**Hand-over after the visit to the hotel fitters**

They refit bathrooms in older town houses and small hotels. They want a console sink: a white ceramic washbasin on open metal legs, fixed to the wall, with towel rails. Expect 2,000 a year. Factory cost must stay under 400 euros, basin included.

**Room and handling**
- Fits an alcove 1,050 mm wide and stands out no more than 550 mm.
- Rim 880 to 1,100 mm above the floor for tall guests. Family rooms need one at least 100 mm lower, from the same stock of parts.
- Narrow stairs: no piece over 1,050 mm long or 35 kg.
- Floors can be 8 mm out of level across the sink.
- Walls are up to 20 mm of tile and board. Before tiling, the builder puts in one timber, 38 mm thick, 286 mm high and up to 1,000 mm long, at a height we name.

**Use**
- Bowl at least 420 mm wide, 320 mm front to back and 130 mm deep.
- A place for soap that drains into the bowl.
- Room for a 550 mm towel in front and a 250 mm towel at each side.
- Guests lean on the basin: 1,000 N down, anywhere on it.
- They steady themselves on the front rail: 600 N away from the wall or 250 N down, anywhere along it.
- A 250 N kick at a foot must not shift it.

**Plumbing, supplied by others**
- Three-hole faucet: 35 mm holes, outer ones 203 mm apart.
- Drain for 1 1/4-inch waste: hole of 44 to 46 mm, 63 mm flange seat, clamping 45 to 50 mm of ceramic.
- The faucet gives 6 L/min. With the plug shut, the basin must not spill.

**Looks and surroundings**
- Visible metal looks like polished brass. No screw heads seen by someone standing in the room.
- Daily splashes and bathroom cleaner.

**Design reasoning**

**What leaning does to the legs**

The worst load on the front is a 1,000 N lean at a front corner, about 495 mm from the wall and 427 mm from the centreline. With the legs 368 mm out and 736 mm apart, the nearer leg takes 1,000 × 495/368 × (427 + 368)/736 = 1,450 N. With its share of the basin I design each leg for 1.6 kN.

The same lean is 127 mm in front of the legs, so the back edge wants to rise with 1,000 × 127/354 = 360 N. The wall must hold the top down as well as up. A lean at a rear corner loads the nearer wall support with more than 1,000 N if the supports stand closer together than the basin is wide.

**Two legs and the wall**

Four legs would spare the wall, but each leg is a stack of eight made pieces. Two more stacks cost far more than one bent bracket, and four feet have to be levelled on a bad floor. The builder's timber is there anyway, so I use two front legs and a bracket.

A welded frame would be stiff, but it would be 736 mm wide and over 900 mm high on a narrow stair. I make the frame come apart. The longest piece is then a complete leg, 939 mm from foot to cap tip.

**One frame, two rim heights**

The rim stands at 980 mm. Each leg is a 732 mm tube on a 124.5 mm extension, joined by a bead with an M16 × 1.5 stud. The foot has the same stud. Leave out extension and bead, and the foot screws straight into the leg: the rim drops 130 mm to 850 mm with no new part. A single long tube would save a joint but need a second leg length in stock.

**A top that two people can carry**

The top is vitreous china, slip cast by a sanitary pottery, 914 mm wide before its edge is rounded and about 510 mm deep. In a top of 485 mm, a bowl with 14 mm of ledge before and behind it would measure only 302 mm front to back, and a 320 mm bowl would leave 5 mm of ledge. The extra 25 mm gives a 327 mm bowl, which still has its 320 mm when fired 2% small. The top weighs 30 kg. Casting wants even walls, so the 100 mm apron is two skins with a room between them. That saves about 11 × 66 × 1,800 mm³, or 3 kg, and avoids a solid edge 26 mm thick or more. The ribs and seats under the deck have 2° of draft and 5 mm roots.

The deck lies 7 mm below its rim, which keeps splashes off the floor. A ribbed soap recess drains through a groove to the ledge round the bowl. A 22 mm overflow hole leads down a closed channel to a chamber round the outlet.

**Ceramic that never comes out to size**

Firing can leave the top 2% off, which is 10.4 mm at a leg, 520 mm from the middle of the back edge. Round sockets for the legs would not fit. Each leg instead carries a 22 mm spigot in a slot 26 mm wide and 46 mm long. Both slots point at the middle of the back edge, so the scatter runs along them, while together they still locate the leg heads. The basin rests on rubber pads 3 mm thick, not on bare metal.

The spigot belongs to a screwed cap, which is also the leveller. It goes 10 mm down or 6 mm up and is locked by a thin nut, all behind the apron.

**Brass look without brass tube**

Solid brass tube would match by itself, but it costs more and is about half as stiff as steel. The cost target settles it: stock 304 stainless tube, 36 × 1.5 mm for legs and 30 × 1.5 mm for rails, polished, nickel and brass plated, and lacquered with the brass pieces.

The leg has 163 mm² of section, so 1.6 kN is 10 MPa. The crossbar is the harder case: 600 N at the middle of 660 mm between screws gives 99 N·m, or 109 MPa on a section modulus of 912 mm³. Stainless 304 yields at about 205 MPa.

A 1.5 mm wall holds no useful thread. Brass plugs, turned from bar and silver-soldered into the tube ends, carry the threads. In the legs their rims sit on the tube's end, so the basin's load does not hang on the solder.

**Corners that cannot pull apart**

At each corner a leg, the crossbar and a side rail meet in a brass tee. Gripping the rails by set screws alone would need 600/(2 × 0.15) = 2,000 N on each thin tube, and a loose screw would free the rail. I peg them: an M5 screw from below passes through socket and tube into a thick brass plug. At 600 N its shear is 600/14.2 = 42 MPa. Under a socket of even thickness its head would stand 2 mm proud and might just show from across the room, so the sockets are 3 mm thicker underneath and the heads sink in by 1 mm. A dog-point screw in the floor of one socket pegs the tee to its leg.

The same tee, turned a quarter, serves both corners. That makes 4,000 a year and pays for a forging die; milling from a block would start with over 3 kg for a piece of about 0.6 kg.

**Everything into one timber**

The rails meet the wall at 738 mm and the hanger screws at 918 mm, so all 16 wall screws fit one timber from 685 to 971 mm above the floor, 900 mm long. For the low rim it goes 130 mm lower.

The bracket is 6 mm mild steel, laser cut, bent and powder coated. Its arms are 193.5 mm from the middle, so a lean at a rear corner falls outside them. With only the far hanger screw, 290 mm from the middle, holding the top down, the near arm takes 1,000 × (427 + 290)/(193.5 + 290) = 1,480 N. I design for 1.5 kN. At 40 mm out, the upright, 70 mm wide less two 5.5 mm screw holes, sees 1,500 × 37/(59 × 6²/6) = 157 MPa against 235 MPa, a factor of 1.5. A 5 mm sheet would save a sixth of the steel but see 229 MPa, and a factor of 1.03 is too little under a leaning guest. Two upper screws take 1,500 × 40/(2 × 42) = 710 N each. I estimate that one holds about 1,500 N in timber; this is to be tested.

Each side rail ends in a welded plate with four screws. A stepped cover slides along the rail over them, held by an O-ring.

**What is bought**

The top comes from the pottery. Screws, lock nuts, O-rings, floor pins and eccentric nylon washers are standard parts. The pads are cut from EPDM sheet.

**From bench to bathroom**

The factory solders plugs and beads, welds the wall plates, then polishes and plates. Tees, caps, feet and covers go on next. On site the fitter joins the legs with the crossbar, adds the side rails, turns out the floor pins, stands the frame with them in drilled holes and screws the plates to the wall. The bracket follows, then the top. The caps are trimmed until all four seats bear, the nuts locked, the hanger screws driven and the back edge sealed.

**Against the brief**

- Alcove and depth: met, about 913 and 510 mm.
- Rim heights: met, 980 and 850 mm.
- Stairs: met, 939 mm and 30 kg.
- Floor 8 mm out: met for the basin, 10 mm on either cap; the crossbar still follows the floor's slope.
- Wall and timber: met. Behind 20 mm of tile and board the plate screws still have 27 mm in wood.
- Bowl: met, 476 mm wide, 327 mm front to back and 149 mm deep.
- Soap: met, by way of the ledge; that is level, so a little water may stay on it.
- Towels: met, 634 mm clear in front and 295 mm at each side.
- Leaning: frame and bracket met by calculation, the bracket with a factor of 1.5 at a rear corner; ceramic and wall screws to be tested.
- Front rail: met by calculation for the metal; the wall screws, at 150 N each, to be tested.
- Kick: to be tested. The M8 pins stand 6.35 mm into the floor, and their hold depends on the tile.
- Faucet and drain: met as drawn, 35 mm holes, the outer ones 203.2 mm apart; 63 mm seat, 48 mm clamped. The outlet is missed: its 44.5 mm, fired 2% small, is 43.6 mm. It must be drawn at 45 mm, to stay within 44.1 and 45.9 mm.
- Overflow: to be tested. With water at the bowl's edge, 36 mm above the hole's centre, the hole alone passes 0.6 × 380 mm² × 0.84 m/s = 11 L/min.
- Brass look: met by plating. The black bracket hangs below the apron, but back at the wall, where one has to stoop to see it.
- Hidden screws: met, close up and from across the room; they lie under the top, in the tees or sunk into their undersides, or behind the covers.
- Splashes and cleaner: finish to be tested.
- Cost: not costed; quotes for all pieces must be added up against the 400 euros before release. Plated steel tube, the shared tee and one plug for six places serve it.

Weak spots remain. A 250 N knock at the bead, 148 mm up, puts 30 N·m into that joint, or 138 MPa if the stud's relief took it all. Soldering softens the bead's brass to a yield of about 125 MPa, so this stays open: the bead needs a steel stud, or proof that its tightened shoulder carries enough of the bending. The wall-plate screws lie only 11 mm from the rail, so a thick screwdriver handle must lean. The floor has to be drilled, which the fitters have still to be asked about, and without the timber the sink cannot be fitted.

design.py (build123d, millimetres) builds the pieces and their assembly, and ends with product, the parts list, where each made piece names the folder of its shop programs. Its other words: bodies: what moves as one, the first standing still; joins: how the copies of a body hold; joints: a tree, each at 0 in the pose drawn; after: joints that move first; holds_by: the pair that keeps a setting, or hand, or load; stops: copies that meet at the end of a range; order: each copy with the way it comes from, and how far; show: about six seconds of the product at work; stands: false if it is held, hung or bolted down; mounted: what a wall, door or bench holds; comes_out: pulls right out; digs: goes into the ground; carries: the load of its use; yearly: how many are made in a year; spec: the ratings, loads, sizes and flows of such a product; aside: pushed off its place meanwhile.

FILE: design.py
"""Console sink: a vitreous china top on two brass-coloured legs, with rails to the wall. The wall is y = 0."""
from math import cos, radians, sin, tan

from build123d import *


# Top: z = 0 at its rim
HEIGHT, WIDTH, CHINA = 980, 914, 12
APRON, BAND = 100, 47  # whole apron; its upper band
BAND_IN, STEP_IN, SKIRT_IN = 3, 8, 13  # how far the apron lies in at the band's foot, under the step, at the bottom
BOW_Y, WAIST_X, WAIST_Y, HORN_Y = -515, 280, -461, -524  # corners of the serpentine front, before rounding
BOW_R, WAIST_R, HORN_R, BACK_R = 1000, 330, 32, 12
RIM, RIM_SLOPE, DECK = 18, 8, 7
BOWL_X, BOWL_Y, BOWL_DEPTH, BOWL_AT = 476, 327, 149, -281.5  # 320 front to back even when fired 2% small
LEDGE_X, LEDGE_Y, LEDGE_SLOPE, LEDGE = 560, 367, 6, 5
TAP_D, TAP_SPREAD, TAP_AT = 35, 203.2, -66  # 8-inch widespread faucet
OUTLET_D, OUTLET_AT, SINK_ANGLE = 44.5, -196, 110  # for a 1 1/4-inch lavatory drain
OUTLET_SEAT, OUTLET_SINK, OUTLET_GRIP = 63, 4, 48  # EN 31: the flange's seat, sunk in the floor, and from there to the gasket face
UNDER_DECK, RIB_L, RIB_H = -22, 336, 30
APRON_IN, BACK_WALL = 39, 14  # how far in the apron's inner faces lie
APRON_ROOM = [(UNDER_DECK, 16, 31), (CHINA - APRON, 22, 29)]  # the apron is cast hollow: height, and how far in that room begins and ends
SLIP_HOLE, SLIP_HOLE_Y = 6, -80  # the spare slip runs out of it here
DRAFT, ROOT_R = 2, 5  # on all that the plaster core forms
BOSS_D, BOSS_H, CHAMBER_H, CHANNEL_W, CHANNEL_R = 90, 65, 20, 78, 30
CHANNEL = [(-481, -50), (-453, -125), (-372, -182), (OUTLET_AT, -208)]  # underside of the overflow channel
OVERFLOW_D, OVERFLOW_Z, CHANNEL_WALL = 22, -48, 10
SOAP_AT, SOAP_X, SOAP_Y, SOAP_DEPTH, SOAP_TURN = (-318, -138), 116, 94, 4, -30
SOAP_GROOVE_R, SOAP_GROOVE_L = 18, 64
SOAP_RIBS, SOAP_RIB_PITCH, SOAP_RIB_L, SOAP_RIB_W, SOAP_RIB_H = 4, 14, 60, 10, 1.2
SEAT_D, SEAT_CORE, SEAT_DEPTH = 50, 26, 58  # oblong rings, ground flat after firing
SEAT_SLOT = 20  # the leg seats point at the middle of the back edge, so 2% of scatter in firing runs along their slots
HANGER_X, HANGER_Z, HANGER_SLOT = 290, -62, (36, 22)  # low enough for a drill driver to pass under the deck

# Frame
LEG_X, LEG_Y, RAIL_Z, BEAD_Z = 368, -368, 738, 144
LEG_D, RAIL_D = 36, 30
TUBE_WALL = 1.5
PLAY, SOLDER_GAP = 0.4, 0.3  # on the diameter of raw tube
STUD, STUD_PITCH, STUD_L, RELIEF_D, RELIEF_L = 16, 1.5, 21, 13.6, 3  # M16 x 1.5 on foot, cap and bead
LEVEL, NUT_H, NUT_FLATS = 10, 8, 24  # levelling: the cap screws down by LEVEL, or up by 6 more on a low floor; ISO 4035 lock nut
SPIGOT_D, SPIGOT_L, CAP_FLATS, FLATS_Z = 22, 20, 36, 12  # the cap's spigot stands in the leg seat's slot
PIN, PIN_PITCH, PIN_L, PIN_OUT = 8, 1.25, 20, 6.35  # M8, turned out 1/4 inch into a 21/64-inch floor hole
TEE_D, TEE_H, TEE_BEAD_D, TEE_BEAD = 43, 66, 49, 5
SOCKET_D, SOCKET_END, SOCKET_BLEND = 38.5, 51, 2
SOCKET_DROP = 1.5  # the sockets' outsides lie this far below their bores: 3 mm more brass underneath, for the screw heads to sink in
SOCKET_DRAFT = 1.5  # the sockets taper to leave the forging dies
SOCKET_FLOOR, TEE_SCREW, TEE_SCREW_L, TEE_SCREW_AT = 25, 5, 12, 38  # ISO 7380, from below, through socket and tube into the rail plug
SPOT_D, SPOT_Z = 10, -17.3  # flat for that screw's head
LOCK, LOCK_L, DOG_D, DOG_L, DOG_HOLE = 6, 10, 4, 3, 4.2  # ISO 4028: its point pegs the tee to the leg, its shoulder clamps it
FOOT_D, FOOT_STEP_D, FOOT_COLLAR_D = 54, 49, 41
FOOT_BASE, FOOT_STEP, FOOT_H = 6, 11, 18
PLUG_D, PLUG_L, SHANK_L = LEG_D - 2 * TUBE_WALL - SOLDER_GAP, 22, 14
RAIL_PLUG_D, RAIL_PLUG_L = RAIL_D - 2 * TUBE_WALL - SOLDER_GAP, SOCKET_END - SOCKET_FLOOR  # backs the tube all through its socket
PLUG_RIM, LEAD_IN = 1.5, 0.5  # the rim squares a plug on its tube's end; on a rail it tapers for the O-ring to pass
BEAD_D, BEAD_H = 43, 4
VENT = 8  # lets air and flux out in soldering
COVER_STEPS = [(70, 8), (60, 12), (50, 16), (40, 21)]  # diameter, and height from its back
COVER_BORE, COVER_RECESS_D, COVER_RECESS = RAIL_D + PLAY, 67, 2.5
COVER_RELIEF_D, COVER_RELIEF = 62, 4.5  # clears the screw heads
RING_CORD, GROOVE_D, GROOVE_W, GROOVE_AT = 2, RAIL_D + 3.5, 2.8, 15  # the ring is squeezed by an eighth, and fitted with silicone grease
PLATE_D, PLATE_T, PLATE_PCD, PLATE_SCREW, PLATE_SCREW_L = 66, 3, 52, 4, 50
PLATE_BORE, WELD_STEP = RAIL_D + SOLDER_GAP, 1  # the rail passes into the plate and ends short of its back
BRACKET_L, BRACKET_H, BRACKET_T, ARM_W, ARM_L, BRACKET_SCREW = 457, 70, 6, 70, 72, 5
BRACKET_NOTCH, BRACKET_CORNER, BRACKET_SCREW_L = 19, 5, 70
PAD_D, PAD_HOLE, PAD_T, PAD_Y = 48, SPIGOT_D + 1, 3, -40
HANGER, HANGER_L = 8, 80
WASHER_D, WASHER_T, SLEEVE_D, SLEEVE_L, SLEEVE_OFF = 44, 3, 21, 10, 4.5  # eccentric: turned in the slot until it meets its screw
# All 16 wall screws go through up to 23 mm of tile and board into one 2 x 12 inch timber blocking, 900 long, from 685 above the floor

OUTLET_Z = -DECK - LEDGE - BOWL_DEPTH - OUTLET_SINK
BOSS_Z = OUTLET_Z - OUTLET_GRIP
CAP_Z, CAP_STUD_L = HEIGHT - SEAT_DEPTH - PAD_T, LEVEL + NUT_H + PLUG_L
NUT_Z = CAP_Z - FOOT_H - LEVEL - NUT_H
LEG_Z = BEAD_Z + BEAD_H + PLUG_RIM
EXTENSION_L, LEG_L = BEAD_Z - FOOT_H - PLUG_RIM, NUT_Z - PLUG_RIM - LEG_Z
CROSSBAR_L, RAIL_L = 2 * (LEG_X - SOCKET_FLOOR - PLUG_RIM), -LEG_Y - SOCKET_FLOOR - PLUG_RIM - WELD_STEP
RAIL_THREAD = TEE_SCREW_AT - SOCKET_FLOOR
RAIL_HOLE, TEE_SCREW_HOLE = RAIL_THREAD - PLUG_RIM, TEE_SCREW + 0.5
CROSSBAR_HOLES, RAIL_HOLES = [RAIL_HOLE, CROSSBAR_L - RAIL_HOLE], [RAIL_L - RAIL_HOLE]
ARM_X, BRACKET_Z = (BRACKET_L - ARM_W) / 2, HEIGHT - APRON - PAD_T
BRACKET_HOLES = [(side * (ARM_X + dx), z) for side in (-1, 1) for dx, z in ((-20, -28), (20, -28), (0, -54))]
PLATE_HOLES = PolarLocations(PLATE_PCD / 2, 4, 45).locations
COVER_H = COVER_STEPS[-1][1]
COVER_TRAVEL = -LEG_Y - SOCKET_END - COVER_H - PLATE_T + COVER_RECESS
SOCKET_MOUTHS = [Plane.YZ.offset(SOCKET_END), Plane.ZX.offset(SOCKET_END)]
TEE_SCREWS = [(TEE_SCREW_AT, 0, SPOT_Z), (0, TEE_SCREW_AT, SPOT_Z)]
LEG_BORE, SOCKET_BORE = LEG_D + PLAY, RAIL_D + PLAY

# Half sections of the turned pieces: (radius, z, rounding)
TEE_END = [(TEE_BEAD_D / 2, TEE_H / 2, 2.5), (TEE_BEAD_D / 2, TEE_H / 2 - TEE_BEAD + 1, 2), (TEE_D / 2, TEE_H / 2 - TEE_BEAD - 2, 4)]
FOOT_OUTSIDE = [(FOOT_COLLAR_D / 2, FOOT_H, 1), (FOOT_COLLAR_D / 2, FOOT_STEP, 1), (FOOT_STEP_D / 2, FOOT_STEP, 2.5),
                (FOOT_STEP_D / 2, FOOT_BASE, 0.5), (FOOT_D / 2, FOOT_BASE, 1.8), (FOOT_D / 2, 0, 2)]
SPIGOT_OUTSIDE = [(SPIGOT_D / 2, -SPIGOT_L, 6), (SPIGOT_D / 2, 0, 0.5)]
PLUG_OUTSIDE = [(PLUG_D / 2, PLUG_L, 1), (PLUG_D / 2, PLUG_RIM, 0), (LEG_D / 2, PLUG_RIM, 0), (LEG_D / 2, 0, 0.3)]
RAIL_PLUG_OUTSIDE = [(RAIL_PLUG_D / 2, RAIL_PLUG_L, 1), (RAIL_PLUG_D / 2, PLUG_RIM, 0), (RAIL_D / 2, PLUG_RIM, 0), (RAIL_D / 2 - LEAD_IN, 0, 0.3)]
BEAD_OUTSIDE = [(PLUG_D / 2, -SHANK_L, 1), (PLUG_D / 2, 0, 0), (BEAD_D / 2, 0, 1.8), (BEAD_D / 2, BEAD_H, 1.8)]
COVER_OUTSIDE = [(d / 2, z, r) for (d, top), (_, below) in zip(COVER_STEPS[::-1], COVER_STEPS[-2::-1] + [(0, 0)]) for z, r in ((top, 3), (below, 0.5))]
COVER_INSIDE = [(COVER_RECESS_D / 2, 0, 0.4), (COVER_RECESS_D / 2, COVER_RECESS, 0.5), (COVER_RELIEF_D / 2, COVER_RECESS, 0.3),
                (COVER_RELIEF_D / 2, COVER_RELIEF, 0.8), (COVER_BORE / 2, COVER_RELIEF, 0.5), (COVER_BORE / 2, COVER_H, 0.5)]

UP, DOWN = (Align.CENTER, Align.CENTER, Align.MIN), (Align.CENTER, Align.CENTER, Align.MAX)


def rounded(corners):
    """A polygon of (x, y, rounding)."""
    with BuildSketch() as sketch:
        with BuildLine():
            Polyline([c[:2] for c in corners], close=True)
        make_face()
        for x, y, radius in corners:
            if radius:
                fillet(sketch.vertices().sort_by_distance((x, y, 0))[0], radius)
    return sketch.sketch


def plan(z, inset, back=0, horn=None):
    """The top's outline at height z, set in at the front and sides by inset and at the wall by back."""
    bow, horn_slope = (WAIST_Y - BOW_Y) / WAIST_X, (WAIST_Y - HORN_Y) / (WIDTH / 2 - WAIST_X)
    half = [(WIDTH / 2 - inset, -back, BACK_R), (WIDTH / 2 - inset, HORN_Y + inset * (1 + horn_slope), horn or HORN_R - inset / 2),
            (WAIST_X, WAIST_Y + inset, WAIST_R)]
    return Pos(0, 0, z) * rounded([(-x, y, r) for x, y, r in half] + [(0, BOW_Y + inset, BOW_R)] + half[::-1]).face()


def bowl(wall):
    """The bowl's hollow, grown by wall: ovals that close in on a level circle round the outlet as they go down."""
    first, last, floor = radians(14), radians(84), OUTLET_SEAT / 2 + OUTLET_SINK
    with BuildPart() as part:
        for i in range(-1, 9):
            angle = first + (last - first) * i / 8
            wide = (cos(angle) - cos(last)) / (cos(first) - cos(last))
            deep = (sin(angle) - sin(first)) / (sin(last) - sin(first))
            with BuildSketch(Plane.XY.offset(-DECK - LEDGE - deep * (BOWL_DEPTH + wall))):
                with Locations((0, OUTLET_AT + (BOWL_AT - OUTLET_AT) * abs(wide) ** 1.5)):
                    Ellipse(*[(size / 2 + wall) * wide + floor * (1 - wide) ** 2 for size in (BOWL_X, BOWL_Y)])
        loft()
    return part.part


def channel(wall):
    """The overflow channel's outside, shrunk by wall."""
    with BuildPart() as part:
        with BuildSketch(Plane.YZ):
            with BuildLine():
                floor = Spline([(y + wall * cos(radians(a)) * (a < 90), z + wall * sin(radians(a))) for (y, z), a in zip(CHANNEL, (10, 35, 65, 90))])
                Polyline(floor @ 1, (OUTLET_AT, -DECK - CHINA - wall), ((floor @ 0).X, -DECK - CHINA - wall), floor @ 0)
            make_face()
        extrude(amount=CHANNEL_W / 2 - wall, both=True)
        fillet(part.edges().filter_by(GeomType.BSPLINE), CHANNEL_R - wall)
    return part.part


def level(part, z):
    """The edges that lie flat at height z."""
    return ShapeList(e for e in part.edges() if all(abs((e @ t).Z - z) < 0.01 for t in (0, 0.5, 1)))


def seat(depth):
    """An oblong ring that hangs from the deck."""
    with BuildPart() as part:
        with BuildSketch(-Plane.XY.offset(UNDER_DECK)):
            SlotCenterToCenter(SEAT_SLOT, SEAT_D)
        extrude(amount=depth + UNDER_DECK, taper=DRAFT)
        with BuildSketch(Plane.XY.offset(-depth)):
            SlotCenterToCenter(SEAT_SLOT, SEAT_CORE)
        extrude(amount=depth + UNDER_DECK, taper=DRAFT, mode=Mode.SUBTRACT)
    return part.part


def under_deck():
    """The room under the deck, round two ribs and four seats. It widens downward, so that its plaster core draws.."""
    lean = (APRON + UNDER_DECK) * tan(radians(DRAFT))
    leg_seat, rear_seat = seat(SEAT_DEPTH), seat(APRON)
    with BuildPart() as room:
        loft([plan(UNDER_DECK, APRON_IN + lean, BACK_WALL + lean), plan(-APRON, APRON_IN, BACK_WALL)])
        for side in (-1, 1):
            with BuildSketch(Plane((side * LEG_X, (LEG_Y + CHINA) / 2, UNDER_DECK), x_dir=(1, 0, 0), z_dir=(0, 0, -1))):
                Rectangle(CHINA, RIB_L)
            extrude(amount=RIB_H, taper=DRAFT, mode=Mode.SUBTRACT)
            add([Pos(side * LEG_X, LEG_Y) * Rot(0, 0, -side * 45) * leg_seat, Pos(side * ARM_X, PAD_Y) * Rot(0, 0, 90) * rear_seat], mode=Mode.SUBTRACT)
        fillet(level(room, UNDER_DECK), ROOT_R)
    return room.part


def apron_hollow():
    """The room between the apron's two skins.."""
    with BuildPart() as room:
        loft([plan(z, outer, BACK_WALL) for z, outer, _ in APRON_ROOM])
        loft([plan(z, inner) for z, _, inner in APRON_ROOM], mode=Mode.SUBTRACT)
        with Locations((0, SLIP_HOLE_Y, -APRON)), GridLocations(WIDTH - sum(APRON_ROOM[-1][1:]), 0, 2, 1):
            Cylinder(SLIP_HOLE / 2, 3 * CHINA)
    return room.part


def make_top():
    """Vitreous china, from a sanitary pottery; the overflow channel is cast apart and stuck on while damp."""
    room, skins, hollow = under_deck(), apron_hollow(), bowl(0)
    underside = split(bowl(CHINA), Plane.XY.offset(UNDER_DECK + 2), Keep.BOTTOM)
    with BuildPart() as overflow:
        add(channel(CHANNEL_WALL))
        add(underside, mode=Mode.SUBTRACT)
        with Locations((0, OUTLET_AT, BOSS_Z + CHINA + CHAMBER_H)):
            Cylinder(BOSS_D / 2 - 5, CHINA, align=UP, mode=Mode.SUBTRACT)
            Cylinder(BOSS_D / 2 - CHINA, CHAMBER_H, align=DOWN)
    with BuildPart() as shell:  # the bowl's underside, with a radius that runs out in the deck
        root = UNDER_DECK + 0.5
        with BuildSketch(Plane.XY.offset(root)), Locations((0, BOWL_AT)):
            Ellipse(LEDGE_X / 2, LEDGE_Y / 2 + ROOT_R)
        extrude(amount=3)
        add(underside)
        fillet(level(shell, root).sort_by(SortBy.LENGTH)[0], ROOT_R)
    soap = Plane(Pos(*SOAP_AT, -DECK) * Rot(0, 0, SOAP_TURN))
    with BuildPart() as band:
        loft([plan(0, 0), plan(-BAND, BAND_IN)])
        fillet(level(band, 0), 11)
        fillet(level(band, -BAND), 3)
    with BuildPart() as top:
        # two-step apron
        loft([plan(5 - BAND, STEP_IN - 0.5), plan(-APRON, SKIRT_IN)])
        fillet(level(top, -APRON), 7)
        add(band.part)
        # deck inside its rim, and the ledge round the bowl
        loft([plan(0, RIM, RIM), plan(-DECK, RIM + RIM_SLOPE, RIM + RIM_SLOPE)], mode=Mode.SUBTRACT)
        fillet(top.faces().sort_by(Axis.Z)[-1].inner_wires()[0].edges() + level(top, -DECK), 9)
        for z, less in ((-DECK, 0), (-DECK - LEDGE, LEDGE_SLOPE)):
            with BuildSketch(Plane.XY.offset(z)), Locations((0, BOWL_AT)):
                Ellipse(LEDGE_X / 2 - less, LEDGE_Y / 2 - less)
        loft(mode=Mode.SUBTRACT)
        fillet(top.edges(Select.LAST).filter_by(lambda e: e.is_closed), 7)
        add([room, skins], mode=Mode.SUBTRACT)
        # bowl, and the overflow channel, which ends in a chamber all round the outlet
        with BuildPart():
            with Locations((0, OUTLET_AT, BOSS_Z)):
                boss = Cone(BOSS_D / 2, BOSS_D / 2 + BOSS_H * tan(radians(DRAFT)), BOSS_H, align=UP)
            fillet(boss.edges().sort_by(Axis.Z)[0], 12)
        add([shell.part, channel(0)])
        add([hollow, overflow.part], mode=Mode.SUBTRACT)
        fillet(level(top, -DECK - LEDGE).sort_by(SortBy.LENGTH)[0], 7)
        with Locations((0, OUTLET_AT, OUTLET_Z + 2 * OUTLET_SINK)):
            CounterSinkHole(OUTLET_D / 2, OUTLET_SEAT / 2 + 2 * OUTLET_SINK * tan(radians(SINK_ANGLE / 2)), counter_sink_angle=SINK_ANGLE)
        with Locations(Plane((0, BOWL_AT, OVERFLOW_Z), z_dir=(0, -1, 0))):
            Cylinder(OVERFLOW_D / 2, BOWL_Y / 2 + CHINA, align=UP, mode=Mode.SUBTRACT)
        # faucet holes; hanger slots in the back wall, each with a flat for its washer
        with Locations((0, TAP_AT, -DECK)), GridLocations(TAP_SPREAD / 2, 0, 3, 1):
            Hole(TAP_D / 2, -UNDER_DECK)
        fillet(level(top, -DECK).filter_by(GeomType.CIRCLE).filter_by(lambda e: abs(e.radius - TAP_D / 2) < 0.01), 3)
        for grow, depth in ((0, -2 * CHINA), (WASHER_D - SLEEVE_D, CHINA)):
            with BuildSketch(Plane.XZ.offset(BACK_WALL)), Locations((-HANGER_X, HANGER_Z), (HANGER_X, HANGER_Z)):
                SlotOverall(*[size + grow for size in HANGER_SLOT])
            extrude(amount=depth, mode=Mode.SUBTRACT)
        # ribbed soap recess and its groove
        with BuildPart(mode=Mode.SUBTRACT) as dish:
            for z, less in ((1, -2), (-SOAP_DEPTH, 8)):
                with BuildSketch(soap.offset(z)):
                    Ellipse(SOAP_X / 2 - less, SOAP_Y / 2 - less)
            loft()
            fillet(level(dish, -DECK - SOAP_DEPTH), 6)
            with Locations(soap * Pos(SOAP_X / 2 + SOAP_GROOVE_L / 4, 0, SOAP_GROOVE_R - SOAP_DEPTH - 0.3)):
                Cylinder(SOAP_GROOVE_R, SOAP_GROOVE_L, rotation=(0, 90, 0))
        with BuildSketch(soap.offset(-SOAP_DEPTH)), GridLocations(0, SOAP_RIB_PITCH, 1, SOAP_RIBS):
            SlotOverall(SOAP_RIB_L, SOAP_RIB_W)
        extrude(amount=SOAP_RIB_H, taper=70)
    return top.part


def make_tube(diameter, length):
    with BuildPart() as tube:
        with BuildSketch():
            Circle(diameter / 2)
            Circle(diameter / 2 - TUBE_WALL, mode=Mode.SUBTRACT)
        extrude(amount=length)
    return tube.part


def make_leg():
    with BuildPart() as leg:
        add(make_tube(LEG_D, LEG_L))
        with Locations(Plane((0, LEG_D / 2, RAIL_Z - LEG_Z), z_dir=(0, 1, 0))):
            Hole(DOG_HOLE / 2, 2 * TUBE_WALL)
    return leg.part


def make_extension():
    return make_tube(LEG_D, EXTENSION_L)


def make_rail(length, holes):
    with BuildPart() as rail:
        add(make_tube(RAIL_D, length))
        with Locations(*[Plane((0, -RAIL_D / 2, z), z_dir=(0, -1, 0)) for z in holes]):
            Hole(TEE_SCREW_HOLE / 2, 2 * TUBE_WALL)
    return rail.part


def make_crossbar():
    return make_rail(CROSSBAR_L, CROSSBAR_HOLES)


def make_side_rail():
    return make_rail(RAIL_L, RAIL_HOLES)


def turned(corners):
    """A half section, revolved about z."""
    with BuildPart() as part:
        with BuildSketch(Plane.XZ):
            add(rounded(corners))
        revolve()
    return part.part


def stud(z, length=STUD_L):
    """The half section of a threaded stud on a shoulder at z, from its chamfered tip down to its relief."""
    return [(STUD / 2 - 1.2, z + length, 0), (STUD / 2, z + length - 1.2, 0), (STUD / 2, z + RELIEF_L, 0), (RELIEF_D / 2, z + RELIEF_L, 0), (RELIEF_D / 2, z, 0)]


def make_foot():
    with BuildPart() as foot:
        add(turned([(0, 0, 0), (0, FOOT_H + STUD_L, 0), *stud(FOOT_H), *FOOT_OUTSIDE]))
        Hole(PIN / 2)
    return foot.part


def make_cap():
    """The leveller, fitted stud down: stepped like the foot, with flats for a spanner.."""
    with BuildPart() as cap:
        add(turned([(0, -SPIGOT_L, 0), (0, FOOT_H + CAP_STUD_L, 0), *stud(FOOT_H, CAP_STUD_L), *FOOT_OUTSIDE, *SPIGOT_OUTSIDE[::-1]]))
        with Locations((0, 0, FLATS_Z)), GridLocations(CAP_FLATS + 10, 0, 2, 1):
            Box(10, FOOT_D, FOOT_H, align=UP, mode=Mode.SUBTRACT)
    return cap.part


def make_plug():
    with BuildPart() as plug:
        add(turned([(0, 0, 0), (0, PLUG_L, 0), *PLUG_OUTSIDE]))
        Hole(STUD / 2)
    return plug.part


def make_rail_plug():
    with BuildPart() as plug:
        add(turned([(0, 0, 0), (0, RAIL_PLUG_L, 0), *RAIL_PLUG_OUTSIDE]))
        Hole(VENT / 2)
        with Locations(Plane.XZ.shift_origin((0, 0, RAIL_THREAD))):
            Cylinder(TEE_SCREW / 2, RAIL_D / 2, align=UP, mode=Mode.SUBTRACT)
    return plug.part

def make_bead():
    with BuildPart() as bead:
        add(turned([(0, -SHANK_L, 0), (0, BEAD_H + STUD_L, 0), *stud(BEAD_H), *BEAD_OUTSIDE[::-1]]))
        Hole(VENT / 2)
    return bead.part

def make_cover():
    with BuildPart() as cover:
        add(turned(COVER_OUTSIDE + COVER_INSIDE))
        with Locations((0, 0, GROOVE_AT)):
            Cylinder(GROOVE_D / 2, GROOVE_W, mode=Mode.SUBTRACT)
    return cover.part


def tee_body(stock=0):
    """The tee before it is bored, with stock on the sockets' mouths."""
    with BuildPart() as tee:
        add(turned([(0, -TEE_H / 2, 0), *[(r, -z, f) for r, z, f in TEE_END], *TEE_END[::-1], (0, TEE_H / 2, 0)]))
        for mouth in SOCKET_MOUTHS:
            with Locations(Pos(0, 0, -SOCKET_DROP) * mouth.offset(stock).location):
                Cone(SOCKET_D / 2 + SOCKET_END * tan(radians(SOCKET_DRAFT)), SOCKET_D / 2 - stock * tan(radians(SOCKET_DRAFT)), SOCKET_END + stock, align=DOWN)
        fillet(tee.edges().filter_by(GeomType.BSPLINE), SOCKET_BLEND)
    return tee.part


def make_tee():
    with BuildPart() as tee:
        add(tee_body())
        Hole(LEG_BORE / 2)
        with Locations(*SOCKET_MOUTHS):
            Hole(SOCKET_BORE / 2, SOCKET_END - SOCKET_FLOOR)
        with Locations(SOCKET_MOUTHS[1]):
            Hole(LOCK / 2, SOCKET_END)
        with Locations(*[Plane(at, z_dir=(0, 0, -1)) for at in TEE_SCREWS]):
            Hole(TEE_SCREW_HOLE / 2, 5)
            Cylinder(SPOT_D / 2, 5, align=UP, mode=Mode.SUBTRACT)
    return tee.part


def make_wall_plate():
    with BuildPart() as plate:
        Cylinder(PLATE_D / 2, PLATE_T, align=UP)
        Hole(PLATE_BORE / 2)
        with Locations((0, 0, PLATE_T)), Locations(*PLATE_HOLES):
            CounterSinkHole(PLATE_SCREW / 2 + 0.25, PLATE_SCREW + 0.2, counter_sink_angle=90)
    return plate.part


def make_bracket():
    """. Its back is y = 0, the top of its arms z = 0."""
    bend = 2 * BRACKET_T
    with BuildPart() as bracket:
        with BuildSketch(Plane.YZ):
            add(rounded([(0, -BRACKET_H, 0), (0, 0, bend), (-ARM_L, 0, 0), (-ARM_L, -BRACKET_T, 0), (-BRACKET_T, -BRACKET_T, BRACKET_T), (-BRACKET_T, -BRACKET_H, 0)]))
        extrude(amount=BRACKET_L / 2, both=True)
        with BuildSketch(Plane.XZ):
            RectangleRounded(BRACKET_L - 2 * ARM_W, 2 * BRACKET_NOTCH, BRACKET_T)
        extrude(amount=ARM_L, mode=Mode.SUBTRACT)
        fillet(bracket.edges().filter_by(Axis.Z).group_by(Axis.Y)[0] + bracket.edges().filter_by(Axis.Y).group_by(Axis.Z)[0], BRACKET_CORNER)
        with Locations(Plane.XZ.offset(BRACKET_T)), Locations(*BRACKET_HOLES):
            CounterSinkHole(BRACKET_SCREW / 2 + 0.25, BRACKET_SCREW + 0.2, BRACKET_T, 90)
    return bracket.part


def make_pad():
    with BuildPart() as pad:
        Cylinder(PAD_D / 2, PAD_T, align=UP)
        Hole(PAD_HOLE / 2)
    return pad.part


def make_floor_pin():
    with BuildPart() as screw:
        Cylinder(PIN / 2, PIN_L, align=DOWN)
        chamfer(screw.edges().sort_by(Axis.Z)[0], 0.6)
        with BuildSketch():
            RegularPolygon(PIN / 4, 6, major_radius=False)
        extrude(amount=-0.39 * PIN_L, mode=Mode.SUBTRACT)
    return screw.part


def make_tee_screw():
    head_d, head_h, key = 9.5, 2.75, 3
    with BuildPart() as screw:
        add(turned([(0, 0, 0), (head_d / 2, 0, 0), (head_d / 2, 0.4, 0), (3.6, 2.1, 4), (1.9, head_h, 0), (0, head_h, 0)]))
        Cylinder(TEE_SCREW / 2, TEE_SCREW_L, align=DOWN)
        with BuildSketch(Plane.XY.offset(head_h)):
            RegularPolygon(key / 2, 6, major_radius=False)
        extrude(amount=-2, mode=Mode.SUBTRACT)
    return screw.part


def make_lock_nut():
    with BuildPart() as nut:
        with BuildSketch():
            RegularPolygon(NUT_FLATS / 2, 6, major_radius=False)
        extrude(amount=NUT_H)
        Hole(STUD / 2)
    return nut.part


def make_lock_screw():
    with BuildPart() as screw:
        Cylinder(LOCK / 2, LOCK_L - DOG_L, align=DOWN)
        Cylinder(DOG_D / 2, LOCK_L, align=DOWN)
        with BuildSketch():
            RegularPolygon(LOCK / 4, 6, major_radius=False)
        extrude(amount=-3.5, mode=Mode.SUBTRACT)
    return screw.part


def make_wood_screw(d, length):
    with BuildPart() as screw:
        add(turned([(0, 0, 0), (d, 0, 0), (d / 2, -d / 2, 0), (d / 2, 1.2 * d - length, 0), (0, -length, 0)]))
        for turn in (0, 90):
            Box(d, d / 5, d / 2, rotation=(0, 0, turn), align=DOWN, mode=Mode.SUBTRACT)
    return screw.part


def make_hanger_screw():
    """Through the top's back wall: keeps it from tipping over the legs when its front edge is leant on."""
    with BuildPart() as screw:
        add(turned([(0, 1.5, 0), (9, 1.5, 0), (9, 0, 0), (HANGER / 2, 0, 0), (HANGER / 2, HANGER - HANGER_L, 0), (0, -HANGER_L, 0)]))
        with BuildSketch():
            RegularPolygon(13 / 2, 6, major_radius=False)
        extrude(amount=7)
    return screw.part


def make_washer():
    with BuildPart() as washer:
        Cylinder(WASHER_D / 2, WASHER_T, align=UP)
        Cylinder(SLEEVE_D / 2, SLEEVE_L, align=DOWN)
        with Locations((SLEEVE_OFF, 0)):
            Hole(HANGER / 2 + 0.2)
    return washer.part


def make_o_ring():
    with BuildPart() as ring:
        Torus((RAIL_D + RING_CORD) / 2, RING_CORD / 2)
    return ring.part


if __name__ == "__main__":
    foot, plug, bead, tee, cover, plate, pad = make_foot(), make_plug(), make_bead(), make_tee(), make_cover(), make_wall_plate(), make_pad()
    leg, extension, rail, ring, washer, hanger = make_leg(), make_extension(), make_side_rail(), make_o_ring(), make_washer(), make_hanger_screw()
    cap, nut, rail_plug, pin, lock, tee_screw = make_cap(), make_lock_nut(), make_rail_plug(), make_floor_pin(), make_lock_screw(), make_tee_screw()
    plate_screw, bracket_screw = make_wood_screw(PLATE_SCREW, PLATE_SCREW_L), make_wood_screw(BRACKET_SCREW, BRACKET_SCREW_L)
    flip, forward = Rot(180, 0, 0), Rot(90, 0, 0)
    legs = [Pos(side * LEG_X, LEG_Y, 0) for side in (-1, 1)]
    tees = [at * Pos(0, 0, RAIL_Z) * Rot(0, 0, turn) for at, turn in zip(legs, (0, 90))]
    flanges = [Pos(side * LEG_X, 0, RAIL_Z) * forward for side in (-1, 1)]
    covers = [at * Pos(0, 0, PLATE_T - COVER_RECESS) for at in flanges]
    hangers = [Pos(side * HANGER_X, -BACK_WALL, HEIGHT + HANGER_Z) * forward for side in (-1, 1)]
    assembly = Compound(children=[
        Pos(0, 0, HEIGHT) * make_top(),  # Top-1
        *[at * Pos(0, 0, LEG_Z - RAIL_Z) * leg for at in tees],  # Leg
        *[at * Pos(0, 0, FOOT_H + PLUG_RIM) * extension for at in legs],  # Extension
        *[at * Pos(0, 0, BEAD_Z) * bead for at in legs],  # Bead
        *[at * end * plug for end in (Pos(0, 0, FOOT_H), Pos(0, 0, BEAD_Z + BEAD_H), Pos(0, 0, NUT_Z) * flip) for at in legs],  # Plug
        *[at * foot for at in legs],  # Foot
        *[at * Pos(0, 0, CAP_Z) * flip * cap for at in legs],  # Cap
        *[at * Pos(0, 0, NUT_Z) * nut for at in legs],  # Lock nut
        *[at * flip * pin for at in legs],  # Floor pin
        *[at * tee for at in tees],  # Tee
        *[at * Pos(0, LEG_D / 2 + LOCK_L - DOG_L, 0) * Rot(-90, 0, 0) * lock for at in tees],  # Lock screw
        *[at * Pos(spot) * flip * tee_screw for at in tees for spot in TEE_SCREWS],  # Tee screw
        Pos(-CROSSBAR_L / 2, LEG_Y, RAIL_Z) * Rot(90, 90, 0) * make_crossbar(),  # Crossbar-1
        *[at * Pos(0, 0, WELD_STEP) * rail for at in flanges],  # Side rail
        *[at * end * rail_plug for at in tees for end in (Pos(SOCKET_FLOOR, 0, 0) * Rot(90, 90, 0), Pos(0, SOCKET_FLOOR, 0) * Rot(90, 180, 0))],  # Rail plug
        *[at * plate for at in flanges],  # Wall plate
        *[at * hole * Pos(0, 0, PLATE_T - 0.2) * plate_screw for at in flanges for hole in PLATE_HOLES],  # Plate screw
        *[at * cover for at in covers],  # Cover
        *[at * Pos(0, 0, GROOVE_AT) * ring for at in covers],  # O-ring
        Pos(0, 0, BRACKET_Z) * make_bracket(),  # Bracket-1
        *[Pos(x, 0.2 - BRACKET_T, BRACKET_Z + z) * forward * bracket_screw for x, z in BRACKET_HOLES],  # Bracket screw
        *[Pos(side * x, y, z) * pad for x, y, z in ((LEG_X, LEG_Y, CAP_Z), (ARM_X, PAD_Y, BRACKET_Z)) for side in (-1, 1)],  # Pad
        *[at * Pos(-SLEEVE_OFF, 0, 0) * washer for at in hangers],  # Washer
        *[at * Pos(0, 0, WASHER_T) * hanger for at in hangers],  # Hanger screw
    ])


def copies(name, *numbers):
    return [f"{name}-{n}" for n in numbers]


def thread(male, z0, z1):
    return [{"male": male, "d": STUD, "pitch": STUD_PITCH, "from": [0, 0, z0], "to": [0, 0, z1]}]


def put(names, way, travel):
    return {"put": names, "from": way, "travel": travel}


ABOVE, BELOW, FRONT, BEHIND = [0, 0, 1], [0, 0, -1], [0, -1, 0], [0, 1, 0]
SIDES = {1: "left", 2: "right"}
LEVEL_TURN = 360 * LEVEL / STUD_PITCH
# One finish on all that shows: polished, nickel and brass plated, lacquered
BRASS = {"material": "brass C360", "finish": "polished brass"}
FORGED = {"material": "brass CW617N", "finish": "polished brass"}
TUBE = {"material": "stainless steel 304", "finish": "polished brass"}
STAINLESS = {"material": "stainless steel 304", "finish": "stainless steel"}


def leg_steps(n):
    """One leg as it leaves the factory."""
    return [
        {"put": [f"Leg-{n}"]}, put([f"Plug-{n + 2}"], BELOW, 30), put([f"Plug-{n + 4}"], ABOVE, 30),
        {"group": f"extension {n}", "steps": [{"put": [f"Extension-{n}"]}, put([f"Plug-{n}"], BELOW, 30), put([f"Bead-{n}"], ABOVE, 30)]},
        put([f"Tee-{n}"], ABOVE, 220), put([f"Lock screw-{n}"], BEHIND if n == 1 else [-1, 0, 0], 50),
        put([f"@extension {n}"], BELOW, 30), {"group": f"leveller {n}", "steps": [{"put": [f"Cap-{n}"]}, put([f"Lock nut-{n}"], BELOW, 40)]},
        put([f"@leveller {n}"], ABOVE, 30), put([f"Pad-{n}"], ABOVE, 30),
        put([f"Foot-{n}"], BELOW, 30), put([f"Floor pin-{n}"], BELOW, 30)]


def rail_steps(n):
    return [{"put": [f"Side rail-{n}"]}, put([f"Wall plate-{n}"], BEHIND, 20), put([f"Rail plug-{n + 1}"], FRONT, 30),
            {"group": f"cover {n}", "steps": [{"put": [f"Cover-{n}"]}, put([f"O-ring-{n}"], FRONT, 20)]}, put([f"@cover {n}"], FRONT, 360)]


product = {
    "name": "Console sink",
    "yearly": 2000,
    "pieces": {
        "Top": {"bought": "vitreous china console basin 36 inch, 8-inch faucet holes", "material": "ceramic", "finish": "white glazed ceramic", "grams": 30000},
        "Leg": {"folder": "leg", **TUBE},
        "Extension": {"folder": "extension", **TUBE},
        "Crossbar": {"folder": "crossbar", **TUBE},
        "Side rail": {"folder": "side_rail", **TUBE},
        "Tee": {"folder": "tee", **FORGED},
        "Foot": {"folder": "foot", **FORGED, "threads": thread(True, FOOT_H + STUD_L, FOOT_H + RELIEF_L)},
        "Cap": {"folder": "cap", **FORGED, "threads": thread(True, FOOT_H + CAP_STUD_L, FOOT_H + RELIEF_L)},
        "Bead": {"folder": "bead", **BRASS, "threads": thread(True, BEAD_H + STUD_L, BEAD_H + RELIEF_L)},
        "Plug": {"folder": "plug", **BRASS, "threads": thread(False, 0, PLUG_L)},
        "Rail plug": {"folder": "rail_plug", **BRASS},
        "Cover": {"folder": "cover", **FORGED},
        "Wall plate": {"folder": "wall_plate", **TUBE, "finish": "brass"},
        "Bracket": {"folder": "bracket", "material": "mild steel S235", "finish": "black paint"},  # powder coat
        "Pad": {"folder": "pad", "material": "rubber EPDM", "finish": "black rubber"},
        "Floor pin": {"bought": f"ISO4026 M{PIN}x{PIN_L}", **STAINLESS},
        "Lock nut": {"bought": f"ISO4035 M{STUD}x{STUD_PITCH}", **STAINLESS},
        "Lock screw": {"bought": f"dog-point set screw ISO 4028 M{LOCK}x{LOCK_L}", **STAINLESS,
                       "threads": [{"male": True, "d": LOCK, "pitch": 1, "from": [0, 0, 0], "to": [0, 0, DOG_L - LOCK_L]}]},
        "Tee screw": {"bought": f"ISO7380 M{TEE_SCREW}x{TEE_SCREW_L}", **TUBE},
        "Plate screw": {"bought": f"WOOD {PLATE_SCREW}x{PLATE_SCREW_L}", **STAINLESS},
        "Bracket screw": {"bought": f"WOOD {BRACKET_SCREW}x{BRACKET_SCREW_L}", **STAINLESS},
        "Hanger screw": {"bought": f"hexagon flange coach screw {HANGER}x{HANGER_L}", **STAINLESS},
        "Washer": {"bought": f"eccentric nylon shoulder washer for basin fixings M{HANGER}, {WASHER_D} flange", "material": "PA6", "finish": "white plastic"},
        "O-ring": {"bought": f"ORING {RAIL_D}x{RING_CORD}", "material": "rubber EPDM"},
    },
    "bodies": {"frame": [], **{f"{side} {body}": [f"{piece}-{n}" for piece in pieces] for n, side in SIDES.items() for body, pieces in (
        ("cover", ["Cover", "O-ring"]), ("cap", ["Cap"]), ("nut", ["Lock nut"]), ("pin", ["Floor pin"]))}},
    "joins": [join for n in SIDES for join in (
        # silver solder
        [f"Plug-{n}", f"Extension-{n}", "solder"], [f"Bead-{n}", f"Extension-{n}", "solder"],
        [f"Plug-{n + 2}", f"Leg-{n}", "solder"], [f"Plug-{n + 4}", f"Leg-{n}", "solder"],
        [f"Rail plug-{n + 1}", f"Side rail-{n}", "solder"], [f"Rail plug-{3 * n - 2}", "Crossbar-1", "solder"],
        # TIG, from behind, in the step between the rail's end and the bore
        [f"Wall plate-{n}", f"Side rail-{n}", "weld"],
        # the rear pads are stuck on; the front ones lie round the spigots, and the caps turn under them
        [f"Pad-{n + 2}", "Bracket-1", "glue"],
        # the hanger screws also hold the top down, and a silicone bead, not drawn, seals it to the wall
        ["Top-1", f"Pad-{n}", "rests"], ["Top-1", f"Pad-{n + 2}", "rests"])],
    "joints": [joint for (n, side), x in zip(SIDES.items(), (-LEG_X, LEG_X)) for joint in (
        {"name": f"{side} cover", "type": "slide", "on": "frame", "moves": f"{side} cover", "at": [x, 0, RAIL_Z], "axis": FRONT,
         "range": [0, COVER_TRAVEL], "holds_by": [f"O-ring-{n}", f"Side rail-{n}"]},
        # the nut is run up the stud, the cap on the higher side of the floor is screwed down, and the nut is tightened on the plug
        {"name": f"{side} cap", "type": "screw", "on": "frame", "moves": f"{side} cap", "at": [x, LEG_Y, NUT_Z], "axis": BELOW,
         "pitch": STUD_PITCH, "range": [0, LEVEL_TURN], "after": {f"{side} nut": LEVEL_TURN}, "holds_by": [f"Lock nut-{n}", f"Plug-{n + 4}"]},
        {"name": f"{side} nut", "type": "screw", "on": f"{side} cap", "moves": f"{side} nut", "at": [x, LEG_Y, NUT_Z], "axis": ABOVE,
         "pitch": STUD_PITCH, "range": [0, LEVEL_TURN]},
        # turned in for transport and display; in fitting, it is turned out by PIN_OUT and bedded with silicone in its floor hole
        {"name": f"{side} pin", "type": "screw", "on": "frame", "moves": f"{side} pin", "at": [x, LEG_Y, 0], "axis": BELOW,
         "pitch": PIN_PITCH, "range": [0, 360 * (PIN_L + 1) / PIN_PITCH], "comes_out": True})],
    "stops": [{"joint": f"{side} {joint}", "at": at, "between": between} for n, side in SIDES.items() for joint, at, between in (
        ("cover", 0, [f"Cover-{n}", f"Wall plate-{n}"]), ("cover", COVER_TRAVEL, [f"Cover-{n}", f"Tee-{n}"]),
        ("nut", 0, [f"Lock nut-{n}", f"Plug-{n + 4}"]), ("nut", LEVEL_TURN, [f"Lock nut-{n}", f"Cap-{n}"]), ("cap", 0, [f"Cap-{n}", f"Pad-{n}"]))],
    "order": [
        {"group": "left leg", "steps": leg_steps(1)}, {"put": ["@left leg"]},
        {"group": "crossbar", "steps": [{"put": ["Crossbar-1"]}, put(["Rail plug-1"], [-1, 0, 0], 30), put(["Rail plug-4"], [1, 0, 0], 30)]},
        put(["@crossbar"], [1, 0, 0], 40),
        {"group": "right leg", "steps": leg_steps(2)}, put(["@right leg"], [1, 0, 0], 40),
        *[step for n in SIDES for step in ({"group": f"rail {n}", "steps": rail_steps(n)}, put([f"@rail {n}"], BEHIND, 40))],
        put(copies("Tee screw", 1, 2, 3, 4), BELOW, 20),
        {**put(copies("Plate screw", *range(1, 9)), FRONT, 60), "aside": {name: [0, -250, 0] for name in copies("Cover", 1, 2) + copies("O-ring", 1, 2)}},
        put(["Bracket-1"], FRONT, 30), put(copies("Bracket screw", *range(1, 7)), FRONT, 80), put(copies("Pad", 3, 4), ABOVE, 20),
        put(["Top-1"], ABOVE, 250), put(copies("Washer", 1, 2), FRONT, 20), put(copies("Hanger screw", 1, 2), FRONT, 85)],
    "show": [{"move": {"left cover": 200, "right cover": 200}, "seconds": 1.5}, {"move": {"left cover": 0, "right cover": 0}, "seconds": 1.5},
             *[{"move": {joint: turn}, "seconds": 0.8} for joint, turn in (("right nut", LEVEL_TURN), ("right cap", LEVEL_TURN), ("right cap", 0), ("right nut", 0))]],
    "carries": [{"on": ["Top-1"], "newtons": 1100}],
    "stands": False,
    "mounted": ["Bracket-1", *copies("Wall plate", 1, 2), *copies("Plate screw", *range(1, 9)), *copies("Bracket screw", *range(1, 7)), *copies("Hanger screw", 1, 2)],
    "digs": copies("Floor pin", 1, 2),
    "spec": {
        "size": [WIDTH, None, HEIGHT],
        "loads": [{"on": "Top-1", "newtons": 1100, "way": BELOW, "at": [0, BOW_Y + 30, HEIGHT]},
                  {"on": "Top-1", "newtons": 1100, "way": BELOW, "at": [ARM_X, PAD_Y, HEIGHT - DECK]},
                  {"on": "Top-1", "newtons": 1100, "way": BELOW, "at": [WIDTH / 2 - 30, HORN_Y + 30, HEIGHT]},
                  {"on": "Crossbar-1", "newtons": 700, "way": FRONT, "at": [LEG_X - 2 * SOCKET_END, LEG_Y, RAIL_Z]},
                  {"on": "Crossbar-1", "newtons": 300, "way": BELOW, "at": [0, LEG_Y, RAIL_Z]},
                  {"on": "Leg-2", "newtons": 300, "way": BEHIND, "at": [LEG_X, LEG_Y, RAIL_Z / 2]}],
        "mates": [["Top-1", f"holes {TAP_SPREAD}"]],
        "flows": [{"of": "water", "bar": 0.015, "in": [0, BOWL_AT, HEIGHT - 60], "out": [0, OUTLET_AT, HEIGHT + BOSS_Z + 3], "bore": 32},
                  {"of": "water", "bar": 0.015, "in": [0, BOWL_AT - BOWL_Y / 2 + 8, HEIGHT + OVERFLOW_Z], "out": [0, OUTLET_AT, HEIGHT + BOSS_Z + 3], "bore": 15}]},
}
